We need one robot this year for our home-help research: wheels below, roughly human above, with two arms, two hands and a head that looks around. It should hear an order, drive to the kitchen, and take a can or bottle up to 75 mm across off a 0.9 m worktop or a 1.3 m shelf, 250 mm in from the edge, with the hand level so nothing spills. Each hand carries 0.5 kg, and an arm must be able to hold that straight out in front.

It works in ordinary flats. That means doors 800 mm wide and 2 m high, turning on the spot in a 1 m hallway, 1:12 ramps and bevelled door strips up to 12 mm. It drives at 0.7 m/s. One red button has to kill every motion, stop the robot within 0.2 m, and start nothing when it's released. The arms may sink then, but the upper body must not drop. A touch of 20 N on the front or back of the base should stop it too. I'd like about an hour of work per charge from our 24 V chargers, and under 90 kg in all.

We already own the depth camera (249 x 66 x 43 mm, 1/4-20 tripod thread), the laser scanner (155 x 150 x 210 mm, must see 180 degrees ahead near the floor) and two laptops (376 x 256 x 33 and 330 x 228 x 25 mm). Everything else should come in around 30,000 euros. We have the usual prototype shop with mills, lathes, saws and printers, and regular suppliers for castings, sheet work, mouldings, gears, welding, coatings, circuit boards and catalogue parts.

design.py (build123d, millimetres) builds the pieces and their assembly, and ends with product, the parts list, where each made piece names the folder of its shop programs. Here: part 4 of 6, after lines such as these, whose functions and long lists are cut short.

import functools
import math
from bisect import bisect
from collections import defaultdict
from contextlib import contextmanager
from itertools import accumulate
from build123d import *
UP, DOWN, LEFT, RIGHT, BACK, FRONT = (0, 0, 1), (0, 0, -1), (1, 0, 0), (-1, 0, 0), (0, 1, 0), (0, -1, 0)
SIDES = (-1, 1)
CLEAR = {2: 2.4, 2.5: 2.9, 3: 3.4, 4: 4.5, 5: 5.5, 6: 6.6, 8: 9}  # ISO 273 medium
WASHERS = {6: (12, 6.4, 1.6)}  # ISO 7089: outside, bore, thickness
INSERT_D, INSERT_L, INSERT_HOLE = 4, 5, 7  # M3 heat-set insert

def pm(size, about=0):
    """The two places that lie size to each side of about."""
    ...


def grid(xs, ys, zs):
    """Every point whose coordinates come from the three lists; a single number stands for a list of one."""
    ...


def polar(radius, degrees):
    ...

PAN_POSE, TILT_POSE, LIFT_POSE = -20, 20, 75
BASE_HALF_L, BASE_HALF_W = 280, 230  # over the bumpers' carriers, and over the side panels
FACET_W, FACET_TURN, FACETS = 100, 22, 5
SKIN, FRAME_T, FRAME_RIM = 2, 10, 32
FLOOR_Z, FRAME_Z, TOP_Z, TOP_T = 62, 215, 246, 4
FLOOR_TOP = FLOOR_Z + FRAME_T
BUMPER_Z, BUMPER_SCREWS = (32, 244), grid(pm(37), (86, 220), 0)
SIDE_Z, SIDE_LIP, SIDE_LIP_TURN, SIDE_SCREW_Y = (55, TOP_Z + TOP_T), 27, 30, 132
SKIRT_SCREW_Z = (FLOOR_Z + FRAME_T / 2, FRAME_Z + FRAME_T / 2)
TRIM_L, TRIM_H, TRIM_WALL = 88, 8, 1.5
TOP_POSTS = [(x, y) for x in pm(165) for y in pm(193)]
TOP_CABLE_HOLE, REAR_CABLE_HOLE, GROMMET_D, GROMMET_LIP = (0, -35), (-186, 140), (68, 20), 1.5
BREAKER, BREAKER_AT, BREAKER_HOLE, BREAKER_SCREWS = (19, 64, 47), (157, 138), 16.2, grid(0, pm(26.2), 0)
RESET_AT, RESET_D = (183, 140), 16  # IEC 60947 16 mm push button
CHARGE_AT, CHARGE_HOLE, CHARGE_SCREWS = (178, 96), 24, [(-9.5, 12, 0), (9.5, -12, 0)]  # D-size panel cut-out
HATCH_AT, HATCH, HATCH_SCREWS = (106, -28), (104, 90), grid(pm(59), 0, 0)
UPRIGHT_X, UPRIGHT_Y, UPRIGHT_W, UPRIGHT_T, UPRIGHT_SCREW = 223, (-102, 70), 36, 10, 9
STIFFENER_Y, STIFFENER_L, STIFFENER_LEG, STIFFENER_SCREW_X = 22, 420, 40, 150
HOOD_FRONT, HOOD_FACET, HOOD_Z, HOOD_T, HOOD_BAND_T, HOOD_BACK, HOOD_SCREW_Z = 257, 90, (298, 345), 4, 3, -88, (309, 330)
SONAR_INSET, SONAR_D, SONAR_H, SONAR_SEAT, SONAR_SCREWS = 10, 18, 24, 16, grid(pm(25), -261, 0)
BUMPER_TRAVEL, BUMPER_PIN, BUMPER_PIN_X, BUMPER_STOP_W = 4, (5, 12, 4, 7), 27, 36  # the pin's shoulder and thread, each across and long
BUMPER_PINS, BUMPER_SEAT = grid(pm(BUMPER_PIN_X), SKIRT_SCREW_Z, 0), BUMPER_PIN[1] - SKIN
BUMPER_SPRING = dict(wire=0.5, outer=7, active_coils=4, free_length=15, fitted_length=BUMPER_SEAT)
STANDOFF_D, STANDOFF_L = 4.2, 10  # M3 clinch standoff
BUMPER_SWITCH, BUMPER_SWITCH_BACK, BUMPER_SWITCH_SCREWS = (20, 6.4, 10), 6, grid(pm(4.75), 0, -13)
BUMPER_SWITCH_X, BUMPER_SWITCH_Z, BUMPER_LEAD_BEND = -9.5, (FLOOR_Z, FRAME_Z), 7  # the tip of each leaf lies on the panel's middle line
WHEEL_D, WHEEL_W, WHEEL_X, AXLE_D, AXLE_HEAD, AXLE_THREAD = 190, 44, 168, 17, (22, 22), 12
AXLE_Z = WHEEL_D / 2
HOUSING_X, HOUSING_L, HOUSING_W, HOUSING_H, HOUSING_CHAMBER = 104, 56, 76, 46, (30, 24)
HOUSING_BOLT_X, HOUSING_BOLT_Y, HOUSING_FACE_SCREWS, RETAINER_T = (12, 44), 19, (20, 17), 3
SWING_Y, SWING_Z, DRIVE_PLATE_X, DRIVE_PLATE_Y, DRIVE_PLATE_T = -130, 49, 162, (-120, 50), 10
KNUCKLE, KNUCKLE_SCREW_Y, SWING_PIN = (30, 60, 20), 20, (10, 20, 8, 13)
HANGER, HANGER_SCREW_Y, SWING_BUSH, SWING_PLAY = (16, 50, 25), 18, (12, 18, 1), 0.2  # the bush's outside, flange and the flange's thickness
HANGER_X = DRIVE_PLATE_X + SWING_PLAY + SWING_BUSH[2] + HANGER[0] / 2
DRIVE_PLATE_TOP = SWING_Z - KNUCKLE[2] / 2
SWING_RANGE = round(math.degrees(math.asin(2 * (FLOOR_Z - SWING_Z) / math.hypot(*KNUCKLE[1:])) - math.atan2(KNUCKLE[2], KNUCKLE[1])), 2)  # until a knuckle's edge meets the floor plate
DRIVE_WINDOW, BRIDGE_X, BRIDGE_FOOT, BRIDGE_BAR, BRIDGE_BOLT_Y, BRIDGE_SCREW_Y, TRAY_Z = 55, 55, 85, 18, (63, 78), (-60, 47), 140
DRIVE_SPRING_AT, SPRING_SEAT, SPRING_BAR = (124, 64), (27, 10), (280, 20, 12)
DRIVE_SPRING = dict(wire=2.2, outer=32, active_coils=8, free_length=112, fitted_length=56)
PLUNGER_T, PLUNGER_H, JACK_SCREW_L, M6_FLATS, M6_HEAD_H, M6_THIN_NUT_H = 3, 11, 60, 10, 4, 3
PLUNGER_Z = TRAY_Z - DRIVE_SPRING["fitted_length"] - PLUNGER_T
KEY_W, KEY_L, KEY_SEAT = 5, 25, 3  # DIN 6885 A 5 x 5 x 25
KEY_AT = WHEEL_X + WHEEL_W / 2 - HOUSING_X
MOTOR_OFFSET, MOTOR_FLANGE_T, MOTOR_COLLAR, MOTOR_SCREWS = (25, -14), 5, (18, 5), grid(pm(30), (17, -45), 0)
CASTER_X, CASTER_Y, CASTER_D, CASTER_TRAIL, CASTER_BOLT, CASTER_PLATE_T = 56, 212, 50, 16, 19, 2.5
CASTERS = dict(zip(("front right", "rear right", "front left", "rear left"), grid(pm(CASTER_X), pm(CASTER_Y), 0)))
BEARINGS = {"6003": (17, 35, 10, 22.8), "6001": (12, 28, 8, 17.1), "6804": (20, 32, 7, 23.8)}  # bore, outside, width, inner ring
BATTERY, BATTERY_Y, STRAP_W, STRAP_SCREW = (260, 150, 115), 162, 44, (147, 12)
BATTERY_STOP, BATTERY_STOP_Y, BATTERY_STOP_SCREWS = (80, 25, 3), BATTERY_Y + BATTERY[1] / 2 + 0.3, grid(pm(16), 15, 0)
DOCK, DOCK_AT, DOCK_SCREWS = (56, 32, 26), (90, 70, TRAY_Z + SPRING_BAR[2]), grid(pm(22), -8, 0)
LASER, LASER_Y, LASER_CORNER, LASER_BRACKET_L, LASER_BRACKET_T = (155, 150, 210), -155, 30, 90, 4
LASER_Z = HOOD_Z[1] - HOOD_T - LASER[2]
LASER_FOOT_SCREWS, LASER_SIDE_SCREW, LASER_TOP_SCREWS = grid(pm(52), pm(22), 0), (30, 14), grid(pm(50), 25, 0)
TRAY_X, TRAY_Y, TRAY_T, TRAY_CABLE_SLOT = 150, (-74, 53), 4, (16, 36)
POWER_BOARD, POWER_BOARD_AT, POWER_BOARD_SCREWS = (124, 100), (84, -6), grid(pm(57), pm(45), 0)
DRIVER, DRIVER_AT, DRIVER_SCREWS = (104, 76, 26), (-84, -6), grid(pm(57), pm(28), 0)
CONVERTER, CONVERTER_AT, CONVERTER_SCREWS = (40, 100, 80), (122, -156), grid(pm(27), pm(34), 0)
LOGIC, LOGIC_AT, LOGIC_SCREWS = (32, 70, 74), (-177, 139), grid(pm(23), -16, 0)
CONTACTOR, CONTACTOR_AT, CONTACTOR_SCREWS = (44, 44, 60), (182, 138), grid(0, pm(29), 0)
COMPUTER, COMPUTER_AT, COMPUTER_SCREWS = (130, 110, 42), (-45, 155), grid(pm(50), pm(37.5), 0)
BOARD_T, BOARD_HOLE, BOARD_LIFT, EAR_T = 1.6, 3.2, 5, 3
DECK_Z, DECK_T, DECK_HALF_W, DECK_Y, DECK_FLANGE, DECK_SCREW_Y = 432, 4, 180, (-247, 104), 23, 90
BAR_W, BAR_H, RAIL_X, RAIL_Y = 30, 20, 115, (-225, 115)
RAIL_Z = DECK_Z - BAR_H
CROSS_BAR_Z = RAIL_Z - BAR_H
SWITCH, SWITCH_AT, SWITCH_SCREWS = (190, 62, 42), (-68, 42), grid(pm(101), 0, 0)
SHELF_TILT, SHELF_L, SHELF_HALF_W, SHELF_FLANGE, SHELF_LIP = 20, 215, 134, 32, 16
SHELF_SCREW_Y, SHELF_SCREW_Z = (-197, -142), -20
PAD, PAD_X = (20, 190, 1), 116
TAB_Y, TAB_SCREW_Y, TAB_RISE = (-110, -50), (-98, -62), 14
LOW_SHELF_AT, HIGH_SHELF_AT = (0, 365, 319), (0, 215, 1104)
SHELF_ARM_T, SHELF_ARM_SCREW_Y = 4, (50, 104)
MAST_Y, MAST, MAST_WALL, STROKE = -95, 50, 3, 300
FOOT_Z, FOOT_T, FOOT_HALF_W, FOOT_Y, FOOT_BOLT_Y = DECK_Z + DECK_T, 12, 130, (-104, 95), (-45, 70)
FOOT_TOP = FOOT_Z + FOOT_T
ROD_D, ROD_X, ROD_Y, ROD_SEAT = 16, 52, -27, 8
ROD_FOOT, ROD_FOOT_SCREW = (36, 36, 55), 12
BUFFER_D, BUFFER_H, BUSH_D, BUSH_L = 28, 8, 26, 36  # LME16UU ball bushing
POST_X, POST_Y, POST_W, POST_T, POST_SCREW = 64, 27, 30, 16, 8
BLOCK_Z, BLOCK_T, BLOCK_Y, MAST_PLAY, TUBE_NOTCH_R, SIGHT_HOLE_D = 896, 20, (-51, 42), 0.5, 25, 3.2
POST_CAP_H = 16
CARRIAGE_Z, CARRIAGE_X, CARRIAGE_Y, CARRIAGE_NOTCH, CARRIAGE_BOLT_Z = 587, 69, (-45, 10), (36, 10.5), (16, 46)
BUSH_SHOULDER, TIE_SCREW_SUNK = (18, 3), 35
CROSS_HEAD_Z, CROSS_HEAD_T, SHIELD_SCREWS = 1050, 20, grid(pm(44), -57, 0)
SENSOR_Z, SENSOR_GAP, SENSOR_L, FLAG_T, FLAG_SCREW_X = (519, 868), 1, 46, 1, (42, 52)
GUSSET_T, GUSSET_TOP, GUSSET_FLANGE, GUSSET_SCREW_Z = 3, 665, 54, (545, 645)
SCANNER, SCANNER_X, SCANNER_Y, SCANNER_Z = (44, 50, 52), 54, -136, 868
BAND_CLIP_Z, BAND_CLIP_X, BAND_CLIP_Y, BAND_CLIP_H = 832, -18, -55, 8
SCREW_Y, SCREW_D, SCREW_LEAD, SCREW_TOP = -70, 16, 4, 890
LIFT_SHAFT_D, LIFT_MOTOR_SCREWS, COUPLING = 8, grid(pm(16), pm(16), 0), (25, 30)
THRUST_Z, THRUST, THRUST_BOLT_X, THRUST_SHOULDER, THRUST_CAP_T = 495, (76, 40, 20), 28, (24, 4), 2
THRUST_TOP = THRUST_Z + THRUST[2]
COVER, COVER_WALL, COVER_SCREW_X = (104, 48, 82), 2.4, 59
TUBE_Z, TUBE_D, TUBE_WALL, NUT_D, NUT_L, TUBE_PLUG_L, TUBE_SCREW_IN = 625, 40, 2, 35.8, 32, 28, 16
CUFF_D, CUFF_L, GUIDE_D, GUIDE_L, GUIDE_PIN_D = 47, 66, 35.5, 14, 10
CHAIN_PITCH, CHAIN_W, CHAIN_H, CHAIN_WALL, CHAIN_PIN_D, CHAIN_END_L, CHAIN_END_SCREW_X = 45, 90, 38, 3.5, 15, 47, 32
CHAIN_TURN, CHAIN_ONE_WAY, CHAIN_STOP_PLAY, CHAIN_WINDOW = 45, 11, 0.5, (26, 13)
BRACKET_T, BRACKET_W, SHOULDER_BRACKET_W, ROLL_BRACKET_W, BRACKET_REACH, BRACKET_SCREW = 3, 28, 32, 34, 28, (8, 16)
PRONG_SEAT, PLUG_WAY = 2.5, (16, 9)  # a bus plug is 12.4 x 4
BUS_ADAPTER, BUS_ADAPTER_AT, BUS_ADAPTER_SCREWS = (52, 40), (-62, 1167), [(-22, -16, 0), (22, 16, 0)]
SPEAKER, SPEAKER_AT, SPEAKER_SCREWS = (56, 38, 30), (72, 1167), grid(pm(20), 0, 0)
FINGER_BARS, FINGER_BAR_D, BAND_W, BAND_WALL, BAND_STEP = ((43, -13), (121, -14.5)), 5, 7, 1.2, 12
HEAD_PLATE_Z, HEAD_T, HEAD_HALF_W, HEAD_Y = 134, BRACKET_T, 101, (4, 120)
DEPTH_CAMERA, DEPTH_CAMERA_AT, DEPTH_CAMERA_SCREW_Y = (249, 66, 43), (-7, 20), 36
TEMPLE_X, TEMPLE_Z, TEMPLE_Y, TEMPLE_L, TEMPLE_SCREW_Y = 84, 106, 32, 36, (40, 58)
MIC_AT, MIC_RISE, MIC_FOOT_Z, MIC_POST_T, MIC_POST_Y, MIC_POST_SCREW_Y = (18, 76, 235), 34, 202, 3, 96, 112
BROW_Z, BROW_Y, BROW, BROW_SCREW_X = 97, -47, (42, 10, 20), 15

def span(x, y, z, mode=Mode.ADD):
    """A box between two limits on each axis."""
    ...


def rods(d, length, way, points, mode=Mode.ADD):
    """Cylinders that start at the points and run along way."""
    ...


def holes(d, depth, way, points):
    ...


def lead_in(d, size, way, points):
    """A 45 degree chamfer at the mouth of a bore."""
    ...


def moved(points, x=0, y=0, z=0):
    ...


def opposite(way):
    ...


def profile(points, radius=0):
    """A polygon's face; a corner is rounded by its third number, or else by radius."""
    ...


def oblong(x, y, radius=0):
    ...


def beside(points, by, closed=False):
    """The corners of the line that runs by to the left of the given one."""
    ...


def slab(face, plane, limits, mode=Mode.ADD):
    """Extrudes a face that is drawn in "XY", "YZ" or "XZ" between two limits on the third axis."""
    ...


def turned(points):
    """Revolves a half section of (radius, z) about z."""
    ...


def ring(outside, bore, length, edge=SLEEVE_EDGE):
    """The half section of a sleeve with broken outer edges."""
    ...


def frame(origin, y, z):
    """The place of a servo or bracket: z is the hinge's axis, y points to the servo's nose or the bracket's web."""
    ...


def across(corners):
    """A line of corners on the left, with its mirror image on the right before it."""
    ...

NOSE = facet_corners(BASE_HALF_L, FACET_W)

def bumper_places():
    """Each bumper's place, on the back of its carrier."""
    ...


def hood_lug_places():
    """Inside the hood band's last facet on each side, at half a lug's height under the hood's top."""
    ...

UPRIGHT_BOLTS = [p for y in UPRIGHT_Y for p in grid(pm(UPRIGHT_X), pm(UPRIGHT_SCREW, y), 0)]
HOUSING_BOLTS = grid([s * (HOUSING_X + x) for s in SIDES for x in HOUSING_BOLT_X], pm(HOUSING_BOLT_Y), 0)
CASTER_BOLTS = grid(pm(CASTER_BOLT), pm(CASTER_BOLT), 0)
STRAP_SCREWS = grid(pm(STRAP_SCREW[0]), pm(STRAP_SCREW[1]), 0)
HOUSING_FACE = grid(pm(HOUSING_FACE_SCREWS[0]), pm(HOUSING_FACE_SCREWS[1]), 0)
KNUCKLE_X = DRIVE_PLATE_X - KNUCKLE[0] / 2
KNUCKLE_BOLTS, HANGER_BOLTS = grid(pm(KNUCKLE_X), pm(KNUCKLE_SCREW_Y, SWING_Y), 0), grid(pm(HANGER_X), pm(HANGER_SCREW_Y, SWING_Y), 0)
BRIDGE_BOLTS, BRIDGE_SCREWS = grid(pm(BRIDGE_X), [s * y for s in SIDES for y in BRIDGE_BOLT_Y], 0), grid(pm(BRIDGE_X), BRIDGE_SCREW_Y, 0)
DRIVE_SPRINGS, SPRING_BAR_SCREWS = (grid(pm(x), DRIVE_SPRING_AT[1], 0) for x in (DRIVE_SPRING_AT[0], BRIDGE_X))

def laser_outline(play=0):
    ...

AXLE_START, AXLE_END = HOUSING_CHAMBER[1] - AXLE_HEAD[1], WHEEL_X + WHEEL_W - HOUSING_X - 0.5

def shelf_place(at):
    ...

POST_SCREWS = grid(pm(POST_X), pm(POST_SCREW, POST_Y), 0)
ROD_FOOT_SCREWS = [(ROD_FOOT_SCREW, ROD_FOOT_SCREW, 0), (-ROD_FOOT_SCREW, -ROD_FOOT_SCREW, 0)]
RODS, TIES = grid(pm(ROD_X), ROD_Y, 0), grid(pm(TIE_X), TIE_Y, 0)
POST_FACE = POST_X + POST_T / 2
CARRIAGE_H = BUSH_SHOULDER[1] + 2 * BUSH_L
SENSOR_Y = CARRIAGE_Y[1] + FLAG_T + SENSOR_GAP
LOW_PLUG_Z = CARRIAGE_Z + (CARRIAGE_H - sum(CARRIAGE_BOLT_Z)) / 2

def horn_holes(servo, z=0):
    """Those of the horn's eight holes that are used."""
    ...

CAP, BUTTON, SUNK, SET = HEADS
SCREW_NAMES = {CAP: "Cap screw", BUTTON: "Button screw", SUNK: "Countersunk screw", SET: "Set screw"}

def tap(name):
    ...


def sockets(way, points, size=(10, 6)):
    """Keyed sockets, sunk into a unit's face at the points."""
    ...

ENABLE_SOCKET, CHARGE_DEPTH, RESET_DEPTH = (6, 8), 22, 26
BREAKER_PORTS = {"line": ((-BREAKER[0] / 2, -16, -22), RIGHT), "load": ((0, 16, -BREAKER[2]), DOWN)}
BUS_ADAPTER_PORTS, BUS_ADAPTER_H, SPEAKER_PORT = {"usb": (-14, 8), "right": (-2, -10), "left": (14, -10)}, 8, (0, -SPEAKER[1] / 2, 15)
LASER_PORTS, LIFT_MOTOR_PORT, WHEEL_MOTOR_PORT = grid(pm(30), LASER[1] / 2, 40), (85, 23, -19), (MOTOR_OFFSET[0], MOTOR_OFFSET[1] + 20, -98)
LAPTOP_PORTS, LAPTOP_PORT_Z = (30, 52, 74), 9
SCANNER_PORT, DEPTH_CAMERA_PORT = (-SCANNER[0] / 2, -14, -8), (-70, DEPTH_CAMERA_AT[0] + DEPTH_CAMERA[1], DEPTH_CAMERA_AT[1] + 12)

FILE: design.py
def make_loudspeaker():
    w, d, h = SPEAKER
    with BuildPart() as speaker:
        slab(oblong(pm(w / 2), pm(d / 2), 5), "XY", (0, h))
        with GridLocations(5, 0, 9, 1):
            span(pm(1), pm(d / 2 - 6), (h - 2, h), Mode.SUBTRACT)
        sockets(BACK, [SPEAKER_PORT], (6, 6))
        tap("Loudspeaker")
    return speaker.part


def make_bus_adapter():
    with BuildPart() as adapter:
        slab(oblong(pm(BUS_ADAPTER[0] / 2), pm(BUS_ADAPTER[1] / 2), 2), "XY", (0, BOARD_T))
        for x, y in BUS_ADAPTER_PORTS.values():
            span(pm(6, x), pm(4, y), (0, BUS_ADAPTER_H))
            sockets(DOWN, [(x, y, BUS_ADAPTER_H)], (10, 6))
        span((2, 12), (3, 11), (0, 3.2))
        holes(BOARD_HOLE, BOARD_T, UP, BUS_ADAPTER_SCREWS)
    return adapter.part


def make_cable_clip(length, width):
    """Stuck on at z = 0; the lead runs along y."""
    with BuildPart() as clip:
        slab(oblong(pm(length / 2), pm(width / 2), 3), "XY", (0, 1.5))
        slab(oblong(pm(5), (0, BAND_CLIP_H), 1.4), "XZ", pm(width / 2 - 1))
        holes(3.2, width, BACK, [(0, -width / 2, BAND_CLIP_H / 2)])
    return clip.part


def make_laser_scanner():
    window = (TOP_Z + SONAR_H + 6 - LASER_Z, HOOD_Z[0] + 6 - LASER_Z)
    with BuildPart() as laser:
        slab(laser_outline(), "XY", (0, LASER[2]))
        span(pm(LASER[0]), (-LASER[1], 10), window, Mode.SUBTRACT)
        with Locations((0, 0, window[0])):
            Cone(60, 66, window[1] - window[0], align=(Align.CENTER, Align.CENTER, Align.MIN))
        sockets(FRONT, LASER_PORTS)
        tap("Laser scanner")
    return laser.part


def make_sonar_row():
    line = across(NOSE[:2])
    with BuildPart() as row:
        slab(profile(beside(line, SONAR_INSET) + beside(line, SONAR_INSET + SONAR_D)[::-1], 1), "XY", (0, SONAR_H))
        for place in bumper_places()[1:4]:
            with Locations(place):
                holes(16, 1.5, DOWN, grid((-32, 0, 32) if abs(place.position.X) > 1 else pm(12), SONAR_H / 2, SKIN - SONAR_INSET))
        holes(CLEAR[4], SONAR_H, UP, SONAR_SCREWS)
        holes(8, SONAR_H - SONAR_SEAT, DOWN, moved(SONAR_SCREWS, z=SONAR_H))
    return row.part


def make_master_switch():
    """A toggle circuit breaker; z = 0 is the face that lies under the panel"""
    with BuildPart() as breaker:
        slab(oblong(pm(BREAKER[0] / 2), pm(BREAKER[1] / 2), 1), "XY", (-BREAKER[2], 0))
        turned([(0, 0), (7.8, 0), (7.8, TOP_T + 1), (3, TOP_T + 1), (4, 20, 2), (0, 20)])
        for point, way in BREAKER_PORTS.values():
            sockets(opposite(way), [point], (12, 12))
        tap("Master switch")
    return breaker.part


def make_reset_button():
    """z = 0 is the panel's face"""
    r = RESET_D / 2
    with BuildPart() as button:
        turned([(0, -RESET_DEPTH), (r - 1, -RESET_DEPTH), (r - 1, -12), (r, -12), (r, 0), (r + 1.5, 0), (r + 1.5, 2, 0.5), (r - 2, 2), (r - 2, 4, 0.5), (0, 4)])
        sockets(UP, [(0, 0, -RESET_DEPTH)], (8, 6))
    return button.part


def make_charge_socket():
    """An XLR socket; z = 0 is the panel's face"""
    with BuildPart() as socket:
        slab(oblong(pm(13), pm(15.5), 3), "XY", (0, 2))
        rods(CHARGE_HOLE - 0.4, CHARGE_DEPTH, DOWN, [(0, 0, 0)])
        holes(3.2, 2, UP, CHARGE_SCREWS)
        holes(2.4, 14, DOWN, [(*polar(4, angle), 2) for angle in (0, 180, 270)])
    return socket.part


def make_grommet(d):
    """Lines a hole of the top plate"""
    r, lip = d / 2, GROMMET_LIP
    with BuildPart() as grommet:
        turned([(r - 2, -lip, 1), (r + lip, -lip), (r + lip, 0), (r, 0), (r, TOP_T), (r + lip, TOP_T), (r + lip, TOP_T + lip), (r - 2, TOP_T + lip, 1)])
    return grommet.part


def make_edge_trim():
    with BuildPart() as trim:
        slab(oblong((-TRIM_WALL, SKIN + TRIM_WALL), (2 - TRIM_H, 2), 1.4), "YZ", pm(TRIM_L / 2))
        span(pm(TRIM_L), (0, SKIN), (-TRIM_H, 0), Mode.SUBTRACT)
    return trim.part


def make_pad(size):
    with BuildPart() as pad:
        slab(oblong(pm(size[0] / 2), pm(size[1] / 2), 2), "XY", (0, size[2]))
    return pad.part


def make_laptop(size):
    """Shut; the origin is under the middle of the edge that meets the shelf's lip."""
    w, d, h = size
    with BuildPart() as laptop:
        slab(oblong(pm(w / 2), (-d, 0), 7), "XY", (0, h))
        chamfer(laptop.edges().group_by(Axis.Z)[-1] + laptop.edges().group_by(Axis.Z)[0], 2.6)
        span(pm(w), (-d, 0), (h - 9, h - 8), Mode.SUBTRACT)
        slab(oblong(pm(w / 2 - 2), (2 - d, -2), 6), "XY", (h - 9, h - 8))
        for s in SIDES:
            for y in LAPTOP_PORTS:
                span((s * w / 2, s * (w / 2 - 5)), pm(7, y - d), pm(4, LAPTOP_PORT_Z), Mode.SUBTRACT)
    return laptop.part


def make_stop_switch():
    """The origin is on the panel's face, and z points out of it."""
    with BuildPart() as switch:
        turned([(0, -22), (10, -22), (10, -12), (11, -12), (11, 0), (16, 0), (16, 8), (8, 9), (8, 12), (0, 12)])
    return switch.part


def make_stop_button():
    with BuildPart() as button:
        turned([(0, 12), (20, 12, 1), (20, 21, 4), (10, 23), (9, 22), (0, 22)])
    return button.part


def make_lift_motor():
    """A worm gearmotor that hangs under the foot plate, with a brake on its output shaft under the gearhead"""
    with BuildPart() as motor:
        slab(oblong(pm(24), pm(24), 5), "XY", (-38, 0))
        rods(34, 58, LEFT, [(20, 8, -19)])
        rods(30, 14, LEFT, [(78, 8, -19)])
        rods(45, 36, DOWN, [(0, 0, -38)])
        rods(15.8, 3, UP, [(0, 0, 0)])
        holes(LIFT_SHAFT_D + 0.2, 15, DOWN, [(0, 0, 3)])
        sockets(FRONT, [LIFT_MOTOR_PORT], (8, 8))
        tap("Lift motor")
    return motor.part


COUPLING_Z = FOOT_TOP + 2
LOCK_NUT_Z = THRUST_Z - 1 - 6


def make_lead_screw():
    """Tr16 x 4 with machined ends; z = 0 is the shoulder on the thrust bearings. Its thread is drawn plain"""
    low, top = COUPLING_Z + COUPLING[1] / 2 + 1 - THRUST_TOP, SCREW_TOP - THRUST_TOP
    thread = LOCK_NUT_Z - 3 - THRUST_TOP
    with BuildPart() as screw:
        turned([(0, low), (LIFT_SHAFT_D / 2, low), (LIFT_SHAFT_D / 2, thread), (6, thread), (6, 0), (SCREW_D / 2, 0), (SCREW_D / 2, top), (GUIDE_PIN_D / 2, top), (GUIDE_PIN_D / 2, top + GUIDE_L + 0.2), (0, top + GUIDE_L + 0.2)])
        tap("Lead screw")
    return screw.part


def make_lead_nut():
    with BuildPart() as nut:
        turned(ring(NUT_D, SCREW_D + 0.2, NUT_L, 1))
        tap("Lead nut")
    return nut.part


def make_guide_rod():
    length = BLOCK_Z + ROD_SEAT - FOOT_TOP
    with BuildPart() as rod:
        turned([(0, 0), *ring(ROD_D - 0.02, 0, length, 1)[1:-1], (0, length)])
        tap("Guide rod")
    return rod.part


def make_limit_switch():
    """An inductive M8 switch; z = 0 is its sensing face"""
    with BuildPart() as switch:
        turned([(0, 0), (4, 0), (4, 38), (3.2, 38), (3.2, SENSOR_L), (0, SENSOR_L)])
    return switch.part


def chain_cheeks(pivot, to, outer):
    """The two side plates from a round end on a pivot to x = to."""
    r, face = CHAIN_H / 2, CHAIN_W / 2 - (0 if outer else CHAIN_WALL + 0.2)
    end = pivot - math.copysign(r, to - pivot)
    for s in SIDES:
        slab(profile([(end, -r, r), (to, -r), (to, r), (end, r, r)]), "XY", (s * face, s * (face - CHAIN_WALL)))
    holes(CHAIN_PIN_D + (0 if outer else 0.2), CHAIN_W, UP, [(pivot, 0, -CHAIN_W / 2)])


def make_chain_link():
    middle, r = CHAIN_PITCH / 2, CHAIN_H / 2
    with BuildPart() as link_:
        chain_cheeks(0, middle + 3, True)
        chain_cheeks(CHAIN_PITCH, middle - 3, False)
        for s in SIDES:
            span(pm(3, middle), pm(r), (s * CHAIN_W / 2, s * (CHAIN_W / 2 - 2 * CHAIN_WALL)))
            span(pm(9, middle), (s * r, s * (r - 3)), pm(CHAIN_W / 2 - CHAIN_WALL - 0.2))
    return link_.part


def make_chain_end(name, to):
    """The bracket at the chain's foot (to < 0) or head."""
    back = (to, to - math.copysign(7, to))
    with BuildPart() as end:
        chain_cheeks(0, to, to > 0)
        span(back, pm(CHAIN_H / 2), pm(CHAIN_W / 2))
        span(back, pm(CHAIN_WINDOW[1]), pm(CHAIN_WINDOW[0]), Mode.SUBTRACT)
        tap(name)
    return end.part


def make_chain_pin():
    with BuildPart() as pin:
        rods(CHAIN_PIN_D, 2 * CHAIN_WALL + 0.8, DOWN, [(0, 0, 0.6)])
    return pin.part


def make_waist_scanner():
    """y = 0 is the back, which lies on its bracket."""
    w, d, h = SCANNER
    with BuildPart() as scanner:
        slab(oblong(pm(w / 2), pm(h / 2), 4), "XZ", (-d, 0))
        rods(38, 14, FRONT, [(0, -d, 0)])
        rods(31, 36, FRONT, [(0, -d, 0)])
        holes(22, 1, BACK, [(0, -d - 36, 0)])
        sockets(LEFT, [SCANNER_PORT])
        tap("Waist scanner")
    return scanner.part


def make_depth_camera():
    """A bar on a stand, which has a microphone strip as wide as the bar and stands on z = 0."""
    w, d, h = DEPTH_CAMERA
    front, low = DEPTH_CAMERA_AT
    with BuildPart() as camera:
        slab(oblong((front, front + d), (low, low + h), 1.5), "YZ", pm(w / 2))
        slab(oblong((front - 3, front + 20), (0, 14), 1.5), "YZ", pm(w / 2))
        span(pm(56), (front + 12, front + 58), (0, low))
        holes(20, 0.8, BACK, [(-w / 2 + 28, front, low + h / 2)])
        span((-w / 2 + 52, 30), (front, front + 0.6), (low + 4, low + h - 4), Mode.SUBTRACT)
        sockets(FRONT, [DEPTH_CAMERA_PORT])
        tap("Depth camera")
    return camera.part


def make_camera_screw():
    with BuildPart() as screw:
        turned([(0, -10), (6.35 / 2, -10), (6.35 / 2, 0), (6, 0), (6, 4), (0, 4)])
        span(pm(0.7), pm(6), (2, 4), Mode.SUBTRACT)
    return screw.part


def make_temple_camera():
    half = HEAD_HALF_W - TEMPLE_X
    with BuildPart() as camera:
        slab(oblong(pm(half), pm(16), 2), "XZ", (TEMPLE_Y, TEMPLE_Y + TEMPLE_L))
        rods(28, 8, FRONT, [(0, TEMPLE_Y, 0)])
        rods(39, 24, FRONT, [(0, TEMPLE_Y - 6, 0)])
        lead_in(14, 8, BACK, [(0, TEMPLE_Y - 30, 0)])
        sockets(FRONT, [(0, TEMPLE_Y + TEMPLE_L, 0)])
        tap("Temple camera")
    return camera.part


def make_heat_sink():
    with BuildPart() as sink:
        span((-3, 0), (TEMPLE_Y, TEMPLE_Y + 32), (-8, 30))
        for z in (6, 13, 20, 27):
            span((-20, 0), (TEMPLE_Y, TEMPLE_Y + 32), pm(1.2, z))
        holes(CLEAR[3], 3, RIGHT, grid(0, TEMPLE_SCREW_Y, 0))
    return sink.part


def make_brow_camera():
    w, d, h = BROW
    with BuildPart() as camera:
        slab(oblong(pm(w / 2), pm(h / 2), 3), "XZ", (-d, 0))
        rods(9, 2, FRONT, grid(pm(BROW_SCREW_X - 1), -d, 0))
        holes(8, 1.5, BACK, [(0, -d, 0)])
        tap("Brow camera")
    return camera.part


MIC_AIM = frame((0, 0, 0), BACK, (-polar(1, MIC_RISE)[0], 0, polar(1, MIC_RISE)[1]))
MIC_D, MIC_TAIL = 21, 30


def make_microphone():
    with BuildPart() as microphone:
        turned([(0, -MIC_TAIL), (MIC_D / 2, -MIC_TAIL), (MIC_D / 2, 22), (23, 22, 12), (23, 118, 17), (0, 118)])
    return microphone.part

def make_microphone_mount():
    """Rings on a foot; the origin is on the microphone's axis."""
    foot = MIC_FOOT_Z - MIC_AT[2]
    with BuildPart() as mount:
        slab(profile([(-14, foot), (46, foot), (46, 2), (38, 12), (24, 12), (4, -8), (-14, -4)], 2), "XZ", pm(9))
        with Locations(MIC_AIM):
            rods(40, 4, UP, grid(0, 0, (14, 6)))
            rods(36, 7, UP, [(0, 0, -24)])
            rods(MIC_D + 5, 42, UP, [(0, 0, -24)])
            holes(MIC_D, 100, UP, [(0, 0, -78)])
        tap("Microphone mount")
    return mount.part


def make_grip_band():
    """A rubber strip, tied round the finger's two bars and stretched by a fifth; its knot isn't drawn"""
    length, r = math.dist(*FINGER_BARS), FINGER_BAR_D / 2
    with BuildPart() as band:
        slab(oblong((-r - BAND_WALL, length + r + BAND_WALL), pm(r + BAND_WALL), r + BAND_WALL), "XY", pm(BAND_W / 2))
        slab(oblong((-r, length + r), pm(r), r), "XY", pm(BAND_W / 2), Mode.SUBTRACT)
    return band.part


# ---- Putting it together: each copy is placed in the order in which it is fitted ----

places, bodies, joins, joints, drives, couples, loops, tools = defaultdict(list), defaultdict(list), [], [], [], [], [], []
springs, stops, bends, order, groups, screw_kinds, frames = [], [], [], [], [], {}, {}
ORIGIN, COLUMN = Location(), Pos(0, MAST_Y, 0)


def way_in(place, way):
    """A direction of a place, as the robot sees it."""
    return [round(v, 6) for v in (place * Pos(*way)).position - place.position]


def point_in(place, point):
    return [round(v, 4) for v in (place * Pos(*point)).position]


def copy(piece, place, on):
    places[piece].append(place)
    bodies[on].append(f"{piece}-{len(places[piece])}")
    return bodies[on][-1]


def step(copies, way=None, travel=120, **words):
    """One step of the order; the copies come from the side that way points to."""
    steps = groups[-1] if groups else order
    steps.append({"put": list(copies), **({"from": list(way), "travel": travel} if way and steps else {}), **words})
    return copies


def put(on, piece, place, way, at=ORIGIN):
    """Fits one copy; its place and way are measured in at."""
    return step([copy(piece, at * place, on)], way_in(at, way))[0]


def put_all(on, piece, at, points, way, travel=120):
    """Fits a copy at each point, with its z along way."""
    return step([copy(piece, at * Plane(p, z_dir=way).location, on) for p in points], way_in(at, way), travel)


def screws(on, kind, d, length, at, points, way, reach=6):
    """Screws whose heads bear at the points and face way."""
    name = f"{SCREW_NAMES[kind]} M{d}x{length}"
    screw_kinds[name] = (kind, d, length)
    return put_all(on, name, at, points, way, length + reach)


def washered(on, kind, d, length, at, points, way, reach=6):
    """Screws on plain washers, which bear at the points."""
    put_all(on, f"Washer M{d}", at, points, way, reach)
    screws(on, kind, d, length, at, [Vector(p) + Vector(way) * WASHERS[d][2] for p in points], way, reach)


def inserts(on, host, at, points, way):
    joins.extend([insert, host, "press"] for insert in put_all(on, "Insert", at, points, way, 2 * INSERT_L))


def bearing(number, outer_on, inner_on, host, place, way):
    outer, inner = step([copy(f"Bearing {number} outer", place, outer_on), copy(f"Bearing {number} inner", place, inner_on)], way)
    joins.append([outer, host, "press"])
    return inner


@contextmanager
def aside(name, way):
    """What is fitted inside this block is built on the bench, and then comes in as one."""
    groups.append([])
    yield
    order.append({"group": name, "steps": groups.pop()})
    step([f"@{name}"], way)


def hinge(name, on, moves, place, limits=None, way=UP, **words):
    joints.append({"name": name, "type": "hinge", "on": on, "moves": moves, "at": point_in(place, (0, 0, 0)), "axis": way_in(place, way), **({"range": list(limits)} if limits else {}), **words})


def spring(piece, sizes, at, points, between):
    """Coil springs that stand on the first body at the points, and press the second along the z of at."""
    for name, point in zip(put_all("base", piece, at, points, UP), points):
        springs.append({"copy": name, "from": [between[0], point_in(at, point)], "to": [between[1], point_in(at, Vector(point) + (0, 0, sizes["fitted_length"]))]})


STALL = {"Large servo": 10.0, "Medium servo": 7.3, "Small servo": 3.1}  # N m at 14.8 V; the rated torque is taken as 40% of it


def servo(case, horn, on, moves, place, way, turned_to=None):
    """Fits a servo; its horn stands as the case does, or at turned_to."""
    return step([copy(case, place, on), copy(horn, turned_to or place, moves)], way_in(place, way))


def servo_drive(joint, pair, speed, count=1, gain=1, limit=1):
    peak = round(count * gain * STALL[pair[0].rpartition("-")[0]], 1)
    drives.append({"joint": joint, "by": list(pair), "rated": round(0.4 * peak, 1), "peak": round(limit * peak, 1), "speed": speed, "brake": False})


def horn_screws(on, servo_, place, half):
    """Through both legs of a bracket, into horn and idler."""
    for f in SIDES:
        screws(on, BUTTON, 2.5, 6, place, horn_holes(servo_, f * (half + BRACKET_T)), (0, 0, f))


def prong_screws(on, servo_, place, faces):
    for f, points in faces.items():
        screws(on, BUTTON, 2.5, 6, place, moved(points, z=f * (servo_["t"] / 2 + PRONG_SEAT)), (0, 0, f))


def build_drive_unit(side, s):
    wheel, at = f"{side} wheel", frame((s * HOUSING_X, 0, AXLE_Z), UP, (s, 0, 0))
    out, width = way_in(at, UP), BEARINGS["6003"][2]
    with aside(f"{side} drive unit", UP):
        housing = put("swing", "Drive housing", ORIGIN, UP, at)
        bearing("6003", "swing", wheel, housing, at * Pos(0, 0, HOUSING_CHAMBER[1]), out)
        put(wheel, "Axle", ORIGIN, DOWN, at)
        put(wheel, "Bearing spacer", Pos(0, 0, HOUSING_CHAMBER[1] + width), UP, at)
        bearing("6003", "swing", wheel, housing, at * Pos(0, 0, HOUSING_L - width), out)
        put("swing", "Bearing retainer", Pos(0, 0, HOUSING_L), UP, at)
        screws("swing", BUTTON, 4, 10, at, moved(HOUSING_FACE, z=HOUSING_L + RETAINER_T), UP)
        put(wheel, "Wheel spacer", Pos(0, 0, HOUSING_L), UP, at)
        put(wheel, "Key", Pos(0, AXLE_D / 2 - KEY_SEAT, KEY_AT), BACK, at)
        tyre = put(wheel, "Wheel", Pos(0, 0, WHEEL_X - HOUSING_X), UP, at)
        put(wheel, "Axle washer", Pos(0, 0, AXLE_END + 0.5), UP, at)
        screws(wheel, BUTTON, 6, 12, at, [(0, 0, AXLE_END + 2.5)], UP)
        motor = step([copy("Wheel motor", at, "swing"), copy("Wheel motor shaft", at, wheel)], opposite(out))
        screws("swing", CAP, 5, 16, at, moved(MOTOR_SCREWS, z=-MOTOR_FLANGE_T), DOWN)
    hinge(wheel, "swing", wheel, Pos(s * (WHEEL_X + WHEEL_W / 2), 0, AXLE_Z), way=LEFT)
    drives.append({"joint": wheel, "by": motor, "rated": 6, "peak": 12, "speed": 1080, "brake": True})
    return [wheel, tyre]


def build_caster(corner):
    at, fork, wheel = Pos(*CASTERS[corner]), f"{corner} caster fork", f"{corner} caster wheel"
    hub = at * frame((0, CASTER_TRAIL, CASTER_D / 2), UP, LEFT)
    tyre = step([copy(f"Caster {part}", place, on) for part, place, on in (("plate", at, "base"), ("fork", at, fork), ("wheel", hub, wheel))], DOWN)[-1]
    screws("base", BUTTON, 5, 12, at, moved(CASTER_BOLTS, z=FLOOR_Z - CASTER_PLATE_T), DOWN)
    hinge(f"{corner} caster swivel", "base", fork, at * Pos(0, 0, CASTER_D + 4))
    hinge(wheel, fork, wheel, hub)
    return [wheel, tyre]


def build_board(on, piece, at, points):
    put_all(on, "Board spacer", at, points, UP)
    put(on, piece, Pos(0, 0, BOARD_LIFT), UP, at)
    screws(on, BUTTON, 3, 10, at, moved(points, z=BOARD_LIFT + BOARD_T), UP)


def build_unit(piece, at, ears):
    """A boxed unit on the floor plate."""
    place = Pos(*at, FLOOR_TOP)
    put("base", piece, ORIGIN, UP, place)
    screws("base", BUTTON, 4, 10, place, moved(ears, z=EAR_T), UP)


def build_swing():
    under, axis = Pos(0, 0, DRIVE_PLATE_TOP - DRIVE_PLATE_T), Pos(0, SWING_Y, SWING_Z)
    with aside("drives", DOWN):
        put("swing", "Drive plate", ORIGIN, UP, under)
        wheels = [build_drive_unit("right", -1), build_drive_unit("left", 1)]
        screws("swing", BUTTON, 6, 20, under, HOUSING_BOLTS, DOWN)
        knuckles = step([copy("Swing knuckle", axis * Rot(0, 0, 90 - 90 * s) * Pos(KNUCKLE_X, 0, 0), "swing") for s in SIDES], UP)
        screws("swing", BUTTON, 6, 25, under, KNUCKLE_BOLTS, DOWN)
        put_all("swing", "Jack screw", under, DRIVE_SPRINGS, DOWN, JACK_SCREW_L + 6)  # left backed off until the spring bar is on
        put_all("swing", "Thin nut M6", ORIGIN, moved(DRIVE_SPRINGS, z=PLUNGER_Z - M6_THIN_NUT_H), UP, 20)
        put_all("swing", "Spring plunger", ORIGIN, moved(DRIVE_SPRINGS, z=PLUNGER_Z), UP, 20)
    for s in SIDES:
        at = axis * Rot(0, 0, 90 - 90 * s) * Pos(HANGER_X, 0, 0)
        with aside(f"hanger {len(places['Swing hanger']) + 1}", DOWN):
            hanger = put("base", "Swing hanger", ORIGIN, UP, at)
            joins.append([put_all("base", "Swing bush", at, [(-HANGER[0] / 2, 0, 0)], RIGHT)[0], hanger, "press"])
        put_all("swing", "Swing pin", axis, [(s * (DRIVE_PLATE_X + SWING_PIN[1]), 0, 0)], (s, 0, 0), 40)
    screws("base", CAP, 6, 35, Pos(0, 0, FLOOR_Z - HANGER[2]), HANGER_BOLTS, DOWN)
    hinge("swing", "base", "swing", axis, pm(SWING_RANGE), LEFT, holds_by="load")
    stops.extend({"joint": "swing", "at": end, "between": [knuckles[0], "Floor plate-1"]} for end in pm(SWING_RANGE))
    return wheels


def switch_place(bumper, z):
    return bumper * Pos(BUMPER_SWITCH_X, z, 0)


def build_bumper_switches(z):
    for at in (switch_place(bumper, z) for bumper in bumper_places()):
        step([copy("Bumper switch", at, "base"), copy("Bumper lever", at, "base")], DOWN)
        screws("base", BUTTON, 2.5, 12, at, moved(BUMPER_SWITCH_SCREWS, y=-BUMPER_SWITCH[1]), FRONT)


def build_bumper(k):
    at, name = bumper_places()[k], f"bumper {k + 1}"
    spring("Bumper spring", BUMPER_SPRING, at, moved(BUMPER_PINS, z=-BUMPER_SEAT), ("base", name))
    with aside(f"{name} carrier", way_in(at, UP)):
        carrier = put(name, "Bumper carrier", ORIGIN, UP, at)
        joins.extend([standoff, carrier, "press"] for standoff in step([copy("Standoff", at * Pos(*p), name) for p in BUMPER_SCREWS], way_in(at, DOWN), 2 * STANDOFF_L))
    pins = put_all("base", "Bumper pin", at, moved(BUMPER_PINS, z=SKIN), UP, 25)
    with aside(f"{name} panel", way_in(at, UP)):
        panel = put(name, "Bumper panel", Pos(0, 0, STANDOFF_L), UP, at)
        joins.append([put(name, "Edge trim", frame((0, BUMPER_Z[1], STANDOFF_L), UP, BACK), BACK, at), panel, "clamp"])
    screws(name, BUTTON, 3, 8, at, moved(BUMPER_SCREWS, z=STANDOFF_L + SKIN), UP)
    joints.append({"name": name, "type": "slide", "on": "base", "moves": name, "at": point_in(at, (0, sum(SKIRT_SCREW_Z) / 2, 0)), "axis": way_in(at, DOWN), "range": [0, BUMPER_TRAVEL]})
    stops.extend([{"joint": name, "at": 0, "between": [carrier, pins[0]]}, {"joint": name, "at": BUMPER_TRAVEL, "between": [carrier, "Floor plate-1"]}])
    bends.extend([f"Bumper lever-{k + 1 + row * 2 * FACETS}", carrier] for row in range(len(BUMPER_SWITCH_Z)))


def build_base():
    floor = Pos(0, 0, FLOOR_TOP)
    plate = put("base", "Floor plate", Pos(0, 0, FLOOR_Z), UP)
    build_bumper_switches(FLOOR_Z)

    step([copy("Floor bridge", floor * Plane.YZ.offset(x).location, "base") for x in pm(BRIDGE_X)], UP)
    screws("base", BUTTON, 6, 20, Pos(0, 0, FLOOR_Z), BRIDGE_BOLTS, DOWN)
    with aside("laser", UP):
        put("base", "Laser scanner", Pos(0, LASER_Y, LASER_Z), UP)
        put("base", "Laser bracket", Pos(0, LASER_Y, FLOOR_TOP), DOWN)
        for s in SIDES:
            screws("base", BUTTON, 6, 12, Pos(0, LASER_Y, LASER_Z), grid(s * (LASER[0] / 2 + LASER_BRACKET_T), pm(LASER_SIDE_SCREW[0]), LASER_SIDE_SCREW[1]), (s, 0, 0))
    screws("base", BUTTON, 4, 14, Pos(0, LASER_Y, FLOOR_Z), LASER_FOOT_SCREWS, DOWN)
    wheels = [build_caster(corner) for corner in CASTERS]
    for x in pm(CONVERTER_AT[0]):
        build_unit("Servo converter", (x, CONVERTER_AT[1]), CONVERTER_SCREWS)
    build_unit("Logic converter", LOGIC_AT, LOGIC_SCREWS)
    build_unit("Contactor", CONTACTOR_AT, CONTACTOR_SCREWS)
    put("base", "Battery strap", Pos(0, BATTERY_Y, 0), UP, floor)
    screws("base", BUTTON, 5, 12, floor, moved(STRAP_SCREWS, y=BATTERY_Y, z=2), UP)
    step([copy("Base upright", Pos(*p), "base") for p in grid(pm(UPRIGHT_X), UPRIGHT_Y, FLOOR_TOP)], UP)
    screws("base", CAP, 5, 20, Pos(0, 0, FLOOR_Z), UPRIGHT_BOLTS, DOWN)

    wheels += build_swing()
    spring("Drive spring", DRIVE_SPRING, Pos(0, 0, PLUNGER_Z + PLUNGER_T), DRIVE_SPRINGS, ("swing", "base"))
    bar, dock, tray = Pos(0, 0, TRAY_Z + SPRING_BAR[2]), Pos(*DOCK_AT), Pos(0, 0, TRAY_Z + TRAY_T)
    with aside("spring bar", UP):
        put("base", "Spring bar", Pos(0, 0, TRAY_Z), UP)
        put_all("base", "Spring seat", ORIGIN, moved(DRIVE_SPRINGS, z=TRAY_Z), DOWN)
        screws("base", BUTTON, 5, 20, bar, DRIVE_SPRINGS, UP)
    screws("base", BUTTON, 5, 20, bar, SPRING_BAR_SCREWS, UP)
    put("base", "Battery dock", ORIGIN, UP, dock)
    screws("base", BUTTON, 4, 35, dock, moved(DOCK_SCREWS, z=DOCK[2]), UP)
    put("base", "Electronics tray", Pos(0, 0, TRAY_Z), UP)
    screws("base", BUTTON, 5, 12, tray, BRIDGE_SCREWS, UP)
    build_board("base", "Power board", tray * Pos(*POWER_BOARD_AT, 0), POWER_BOARD_SCREWS)
    put("base", "Motor driver", Pos(*DRIVER_AT, 0), UP, tray)
    screws("base", BUTTON, 3, 6, tray, moved(DRIVER_SCREWS, *DRIVER_AT, EAR_T), UP)

    with aside("skirt frame", UP):
        put("base", "Skirt frame", Pos(0, 0, FRAME_Z), UP)
        build_bumper_switches(FRAME_Z)
    for s in SIDES:
        at = Rot(0, 0, 90 - 90 * s) * Pos(BASE_HALF_W, 0, 0)
        put("base", "Side panel", ORIGIN, LEFT, at)
        screws("base", BUTTON, 4, 10, at, grid(0, pm(SIDE_SCREW_Y), SKIRT_SCREW_Z), LEFT)
    put_all("base", "Top plate post", Pos(0, 0, FRAME_Z + FRAME_T), moved(TOP_POSTS), UP)
    top = Pos(0, 0, TOP_Z + TOP_T)
    with aside("base top", UP):
        put("base", "Top plate", Pos(0, 0, TOP_Z), UP)
        put("base", "Master switch", Pos(*BREAKER_AT, TOP_Z), DOWN)
        screws("base", BUTTON, 3, 8, top, moved(BREAKER_SCREWS, *BREAKER_AT), UP)
        put("base", "Reset button", Pos(*RESET_AT, 0), UP, top)
        put_all("base", "Reset nut", Pos(0, 0, TOP_Z), moved([RESET_AT]), DOWN, 30)
        put("base", "Charge socket", Pos(*CHARGE_AT, 0), UP, top)
        screws("base", BUTTON, 3, 6, top, moved(CHARGE_SCREWS, *CHARGE_AT, 2), UP)
        put("base", "Base computer", frame((*COMPUTER_AT, TOP_Z), BACK, DOWN), DOWN)
        screws("base", BUTTON, 4, 10, top, moved(COMPUTER_SCREWS, *COMPUTER_AT), UP)
    screws("base", BUTTON, 5, 35, top, moved(TOP_POSTS), UP)
    step([copy(f"Grommet {d}", Pos(*at, TOP_Z), "base") for d, at in zip(GROMMET_D, (TOP_CABLE_HOLE, REAR_CABLE_HOLE))], UP)
    for x in pm(HATCH_AT[0]):
        put("base", "Hatch", Pos(x, HATCH_AT[1], 0), UP, top)
        screws("base", BUTTON, 4, 6, top, moved(HATCH_SCREWS, x, HATCH_AT[1], SKIN), UP)
    put("base", "Sonar row", ORIGIN, UP, top)
    screws("base", CAP, 4, 20, top, moved(SONAR_SCREWS, z=SONAR_SEAT), UP)
    put("base", "Stiffener", Pos(0, STIFFENER_Y, 0), UP, top)
    screws("base", BUTTON, 4, 8, top, grid(pm(STIFFENER_SCREW_X), STIFFENER_Y + STIFFENER_LEG / 2, 3), UP)
    put("base", "Hood band", Pos(0, 0, HOOD_Z[0]), UP)
    for s in SIDES:
        screws("base", BUTTON, 4, 16, ORIGIN, grid(s * (UPRIGHT_X + UPRIGHT_T / 2), UPRIGHT_Y[0], HOOD_SCREW_Z), (s, 0, 0))
        put_all("base", "Nut M4", ORIGIN, grid(s * (UPRIGHT_X - UPRIGHT_T / 2 - HOOD_BAND_T), UPRIGHT_Y[0], HOOD_SCREW_Z), (-s, 0, 0), 10)
    for at in hood_lug_places():
        put("base", "Hood lug", ORIGIN, BACK, at)
        screws("base", BUTTON, 4, 12, at, [(0, 0, HOOD_BAND_T)], UP)
    put("base", "Hood top", Pos(0, 0, HOOD_Z[1] - HOOD_T), UP)
    screws("base", BUTTON, 5, 12, Pos(0, LASER_Y, HOOD_Z[1]), LASER_TOP_SCREWS, UP)

    joins.append([step([copy("Battery", floor * Pos(0, BATTERY_Y, 0), "base")], BACK, 220)[0], plate, "rests"])
    put("base", "Battery stop", Pos(0, BATTERY_STOP_Y, 0), BACK, floor)
    put_all("base", "Thumb screw", floor, moved(BATTERY_STOP_SCREWS, y=BATTERY_STOP_Y, z=BATTERY_STOP[2]), UP, 20)
    for k in range(2 * FACETS):
        build_bumper(k)
    return wheels


def build_shelf(on, at, size):
    place, flange = shelf_place(at), SHELF_HALF_W + 2
    with aside(f"{size} shelf", way_in(place, UP)):
        shelf = put(on, "Laptop shelf", ORIGIN, UP, place)
        for s in SIDES:
            put(on, f"{size.capitalize()} laptop tab", Pos(0, sum(TAB_Y) / 2, 0) * Rot(0, 0, 90 - 90 * s), (s, 0, 0), place)
            screws(on, BUTTON, 4, 10, place, grid(s * (flange + 2), TAB_SCREW_Y, SHELF_SCREW_Z), (s, 0, 0))
            put_all(on, "Nut M4", place, grid(s * SHELF_HALF_W, TAB_SCREW_Y, SHELF_SCREW_Z), (-s, 0, 0), 10)
    for s in SIDES:
        screws(on, BUTTON, 4, 6, place, grid(s * flange, SHELF_SCREW_Y, SHELF_SCREW_Z), (s, 0, 0))
    pads = step([copy("Shelf pad", place * Pos(x, -SHELF_L / 2, 0), on) for x in pm(PAD_X)], way_in(place, UP), 10)
    lying = step([copy(f"{size.capitalize()} laptop", place * Pos(0, 2.5, PAD[2]), on)], path=[way_in(place, (0, 0, 20)), [0, 320, 0]])[0]
    joins.extend([*([pad, shelf, "glue"] for pad in pads), *([lying, under, "rests"] for under in (shelf, *pads))])


def build_deck():
    step([copy("Cross bar", Pos(0, y, CROSS_BAR_Z), "base") for y in UPRIGHT_Y], UP)
    for s in SIDES:
        screws("base", BUTTON, 6, 20, ORIGIN, [p for y in UPRIGHT_Y for p in grid(s * (UPRIGHT_X + UPRIGHT_T / 2), pm(UPRIGHT_SCREW, y), CROSS_BAR_Z + BAR_H / 2)], (s, 0, 0))
    step([copy("Deck rail", Pos(x, 0, RAIL_Z), "base") for x in pm(RAIL_X)], UP)
    screws("base", CAP, 6, 30, ORIGIN, grid(pm(RAIL_X), UPRIGHT_Y, DECK_Z - 7), UP)
    for s in SIDES:
        put("base", "Shelf arm", Plane.YZ.offset(s * SHELF_HALF_W - SHELF_ARM_T * (s > 0)).location, (s, 0, 0))
        screws("base", BUTTON, 5, 16, ORIGIN, grid(s * SHELF_HALF_W, SHELF_ARM_SCREW_Y, RAIL_Z + BAR_H / 2), (s, 0, 0))
    put("base", "Deck", Pos(0, 0, DECK_Z), UP)
    screws("base", BUTTON, 6, 20, ORIGIN, grid(pm(RAIL_X), DECK_SCREW_Y, FOOT_Z), UP)
    put("base", "Network switch", Pos(*SWITCH_AT, FOOT_Z), UP)
    screws("base", BUTTON, 4, 8, ORIGIN, moved(SWITCH_SCREWS, *SWITCH_AT, FOOT_Z + EAR_T), UP)
    build_shelf("base", LOW_SHELF_AT, "large")


def build_lift_drive():
    at, width = COLUMN * Pos(0, SCREW_Y, 0), BEARINGS["6001"][2]
    motor = step([copy("Lift motor", at * Pos(0, 0, FOOT_Z), "base"), copy("Lift motor shaft", at * Pos(0, 0, FOOT_Z), "lead screw")], DOWN)
    screws("base", BUTTON, 4, 20, at, moved(LIFT_MOTOR_SCREWS, z=FOOT_TOP), UP)
    coupling = put("lead screw", "Coupling", Pos(0, 0, COUPLING_Z), UP, at)
    put_all("base", "Thrust post", at, grid(pm(THRUST_BOLT_X), 0, FOOT_TOP), UP)
    with aside("screw unit", UP):
        block = put("base", "Thrust block", Pos(0, 0, THRUST_Z), UP, at)
        for k in (2, 1):
            bearing("6001", "base", "lead screw", block, at * Pos(0, 0, THRUST_TOP - k * width), UP)
        put("base", "Thrust cap", Pos(0, 0, THRUST_TOP), UP, at)
        screw, nut = step([copy("Lead screw", at * Pos(0, 0, THRUST_TOP), "lead screw"), copy("Lead nut", at * Pos(0, 0, TUBE_Z), "torso")], UP)
        put("lead screw", "Nut spacer", Pos(0, 0, THRUST_Z - 1), DOWN, at)
        put("lead screw", "Lock nut", Pos(0, 0, LOCK_NUT_Z), DOWN, at)
        put("lead screw", "Guide bush", Pos(0, 0, SCREW_TOP), UP, at)
        put("lead screw", "Guide washer", Pos(0, 0, SCREW_TOP + GUIDE_L + 0.2), UP, at)
        screws("lead screw", BUTTON, 5, 10, at, [(0, 0, SCREW_TOP + GUIDE_L + 1.4)], UP)
    screws("base", CAP, 6, 80, at, grid(pm(THRUST_BOLT_X), 0, THRUST_TOP + THRUST_CAP_T), UP)
    joins.extend([[coupling, motor[1], "clamp"], [coupling, screw, "clamp"]])
    put("base", "Drive cover", Pos(0, 0, FOOT_TOP), UP, at)
    screws("base", BUTTON, 4, 12, at, grid(pm(COVER_SCREW_X), 0, FOOT_TOP + 4), UP)
    with aside("push tube", UP):
        put("torso", "Push tube", Pos(0, 0, TUBE_Z), UP, at)
        put("torso", "Tube plug", Pos(0, 0, CROSS_HEAD_Z - TUBE_PLUG_L), UP, at)
        for s in SIDES:
            screws("torso", BUTTON, 5, 10, at, [(s * TUBE_D / 2, 0, CROSS_HEAD_Z - TUBE_SCREW_IN)], (s, 0, 0))
        put("torso", "Tube cuff", Pos(0, 0, TUBE_Z), DOWN, at)
    for s in SIDES:
        screws("torso", BUTTON, 5, 12, at, [(s * CUFF_D / 2, 0, TUBE_Z + TUBE_SCREW_IN)], (s, 0, 0))
    joints.append({"name": "lift", "type": "slide", "on": "base", "moves": "torso", "at": [0, MAST_Y + ROD_Y, CARRIAGE_Z], "axis": list(UP), "range": [-LIFT_POSE, STROKE - LIFT_POSE]})
    hinge("lead screw", "base", "lead screw", at * Pos(0, 0, THRUST_TOP))
    couples.append({"follows": "lead screw", "drive": "lift", "ratio": -360 / SCREW_LEAD, "between": [screw, nut], "unit": True})
    drives.append({"joint": "lift", "by": motor, "rated": 400, "peak": 800, "speed": 30, "brake": True})


def build_carriage():
    with aside("carriage", UP):
        block = put("torso", "Carriage", Pos(0, 0, CARRIAGE_Z), UP, COLUMN)
        for k in (0, 1):
            bushings = put_all("torso", "Ball bushing", COLUMN, moved(RODS, z=CARRIAGE_Z + BUSH_SHOULDER[1] + k * BUSH_L), UP)
            joins.extend([bushing, block, "glue"] for bushing in bushings)  # retaining compound
        with aside("mast", BACK):
            put("torso", "Mast", Pos(0, 0, CARRIAGE_Z), UP, COLUMN)
            put("torso", "Mast plug", Pos(0, 0, LOW_PLUG_Z) * Rot(0, 0, 90), DOWN, COLUMN)
        screws("torso", CAP, 6, 30, COLUMN, grid(0, CARRIAGE_Y[0] + 7, [LOW_PLUG_Z + z for z in CARRIAGE_BOLT_Z]), FRONT)
        flag = COLUMN * Pos(0, CARRIAGE_Y[1], CARRIAGE_Z + CARRIAGE_H / 2)
        put("torso", "Switch flag", ORIGIN, BACK, flag)
        screws("torso", BUTTON, 3, 6, flag, grid(FLAG_SCREW_X, FLAG_T, 0), BACK)
        put_all("torso", "Tie rod", COLUMN, moved(TIES, z=CARRIAGE_Z + CARRIAGE_H), UP)
        screws("torso", CAP, 5, 50, COLUMN, moved(TIES, z=CARRIAGE_Z + TIE_SCREW_SUNK), DOWN, TIE_SCREW_SUNK)

def build_column():
    with aside("column", UP):
        put("base", "Foot plate", Pos(0, 0, FOOT_Z), UP, COLUMN)
        step([copy("Rod foot", COLUMN * Pos(x, y, FOOT_TOP), "base") for x, y, _ in RODS], UP)
        screws("base", CAP, 6, 22, COLUMN, [p for x, y, _ in RODS for p in moved(ROD_FOOT_SCREWS, x, y, FOOT_Z)], DOWN)
        guides = put_all("base", "Guide rod", COLUMN, moved(RODS, z=FOOT_TOP), UP)
        screws("base", SET, 6, 10, COLUMN, moved(RODS, y=ROD_D / 2 + 10, z=FOOT_TOP + ROD_FOOT[2] - 14), BACK)
        build_lift_drive()
        buffers = put_all("base", "Buffer", COLUMN, moved(RODS, z=FOOT_TOP + ROD_FOOT[2]), UP)
        build_carriage()
        buffers += put_all("base", "Buffer", COLUMN, moved(RODS, z=BLOCK_Z - BUFFER_H), UP)
        joins.extend([buffer, rod, "press"] for buffer, rod in zip(buffers, 2 * guides))
        step([copy("Column post", COLUMN * Pos(x, POST_Y, FOOT_TOP), "base") for x in pm(POST_X)], UP)
        screws("base", CAP, 6, 25, COLUMN, moved(POST_SCREWS, z=FOOT_Z), DOWN)
        put("base", "Top block", Pos(0, 0, BLOCK_Z), UP, COLUMN)
        step([copy("Post cap", COLUMN * Pos(x, POST_Y, BLOCK_Z + BLOCK_T), "base") for x in pm(POST_X)], UP)
        screws("base", CAP, 6, 50, COLUMN, moved(POST_SCREWS, z=BLOCK_Z + BLOCK_T + POST_CAP_H), UP)
        washered("base", CAP, 6, 25, COLUMN, moved(RODS, z=BLOCK_Z + BLOCK_T), UP)
        put("torso", "Cross head", Pos(0, 0, CROSS_HEAD_Z), UP, COLUMN)
        screws("torso", CAP, 5, 30, COLUMN, moved(TIES, z=CROSS_HEAD_Z + CROSS_HEAD_T), UP)
        screws("torso", CAP, 8, 35, COLUMN, [(0, SCREW_Y, CROSS_HEAD_Z + CROSS_HEAD_T)], UP)
    for s, piece in zip(SIDES, ("Right gusset", "Left gusset")):
        put("base", piece, Pos(s * POST_FACE, 0, FOOT_TOP), (s, 0, 0), COLUMN)
        screws("base", BUTTON, 5, 12, COLUMN, grid(s * (POST_FACE + GUSSET_T), POST_Y, GUSSET_SCREW_Z), (s, 0, 0))
    screws("base", CAP, 8, 35, COLUMN, grid(pm(RAIL_X), FOOT_BOLT_Y, FOOT_TOP + GUSSET_T), UP)
    for piece, y in (("Limit switch", SENSOR_Y), ("Switch nut", POST_Y + POST_W / 2)):
        put_all("base", piece, COLUMN, grid(POST_X, y, SENSOR_Z), BACK)
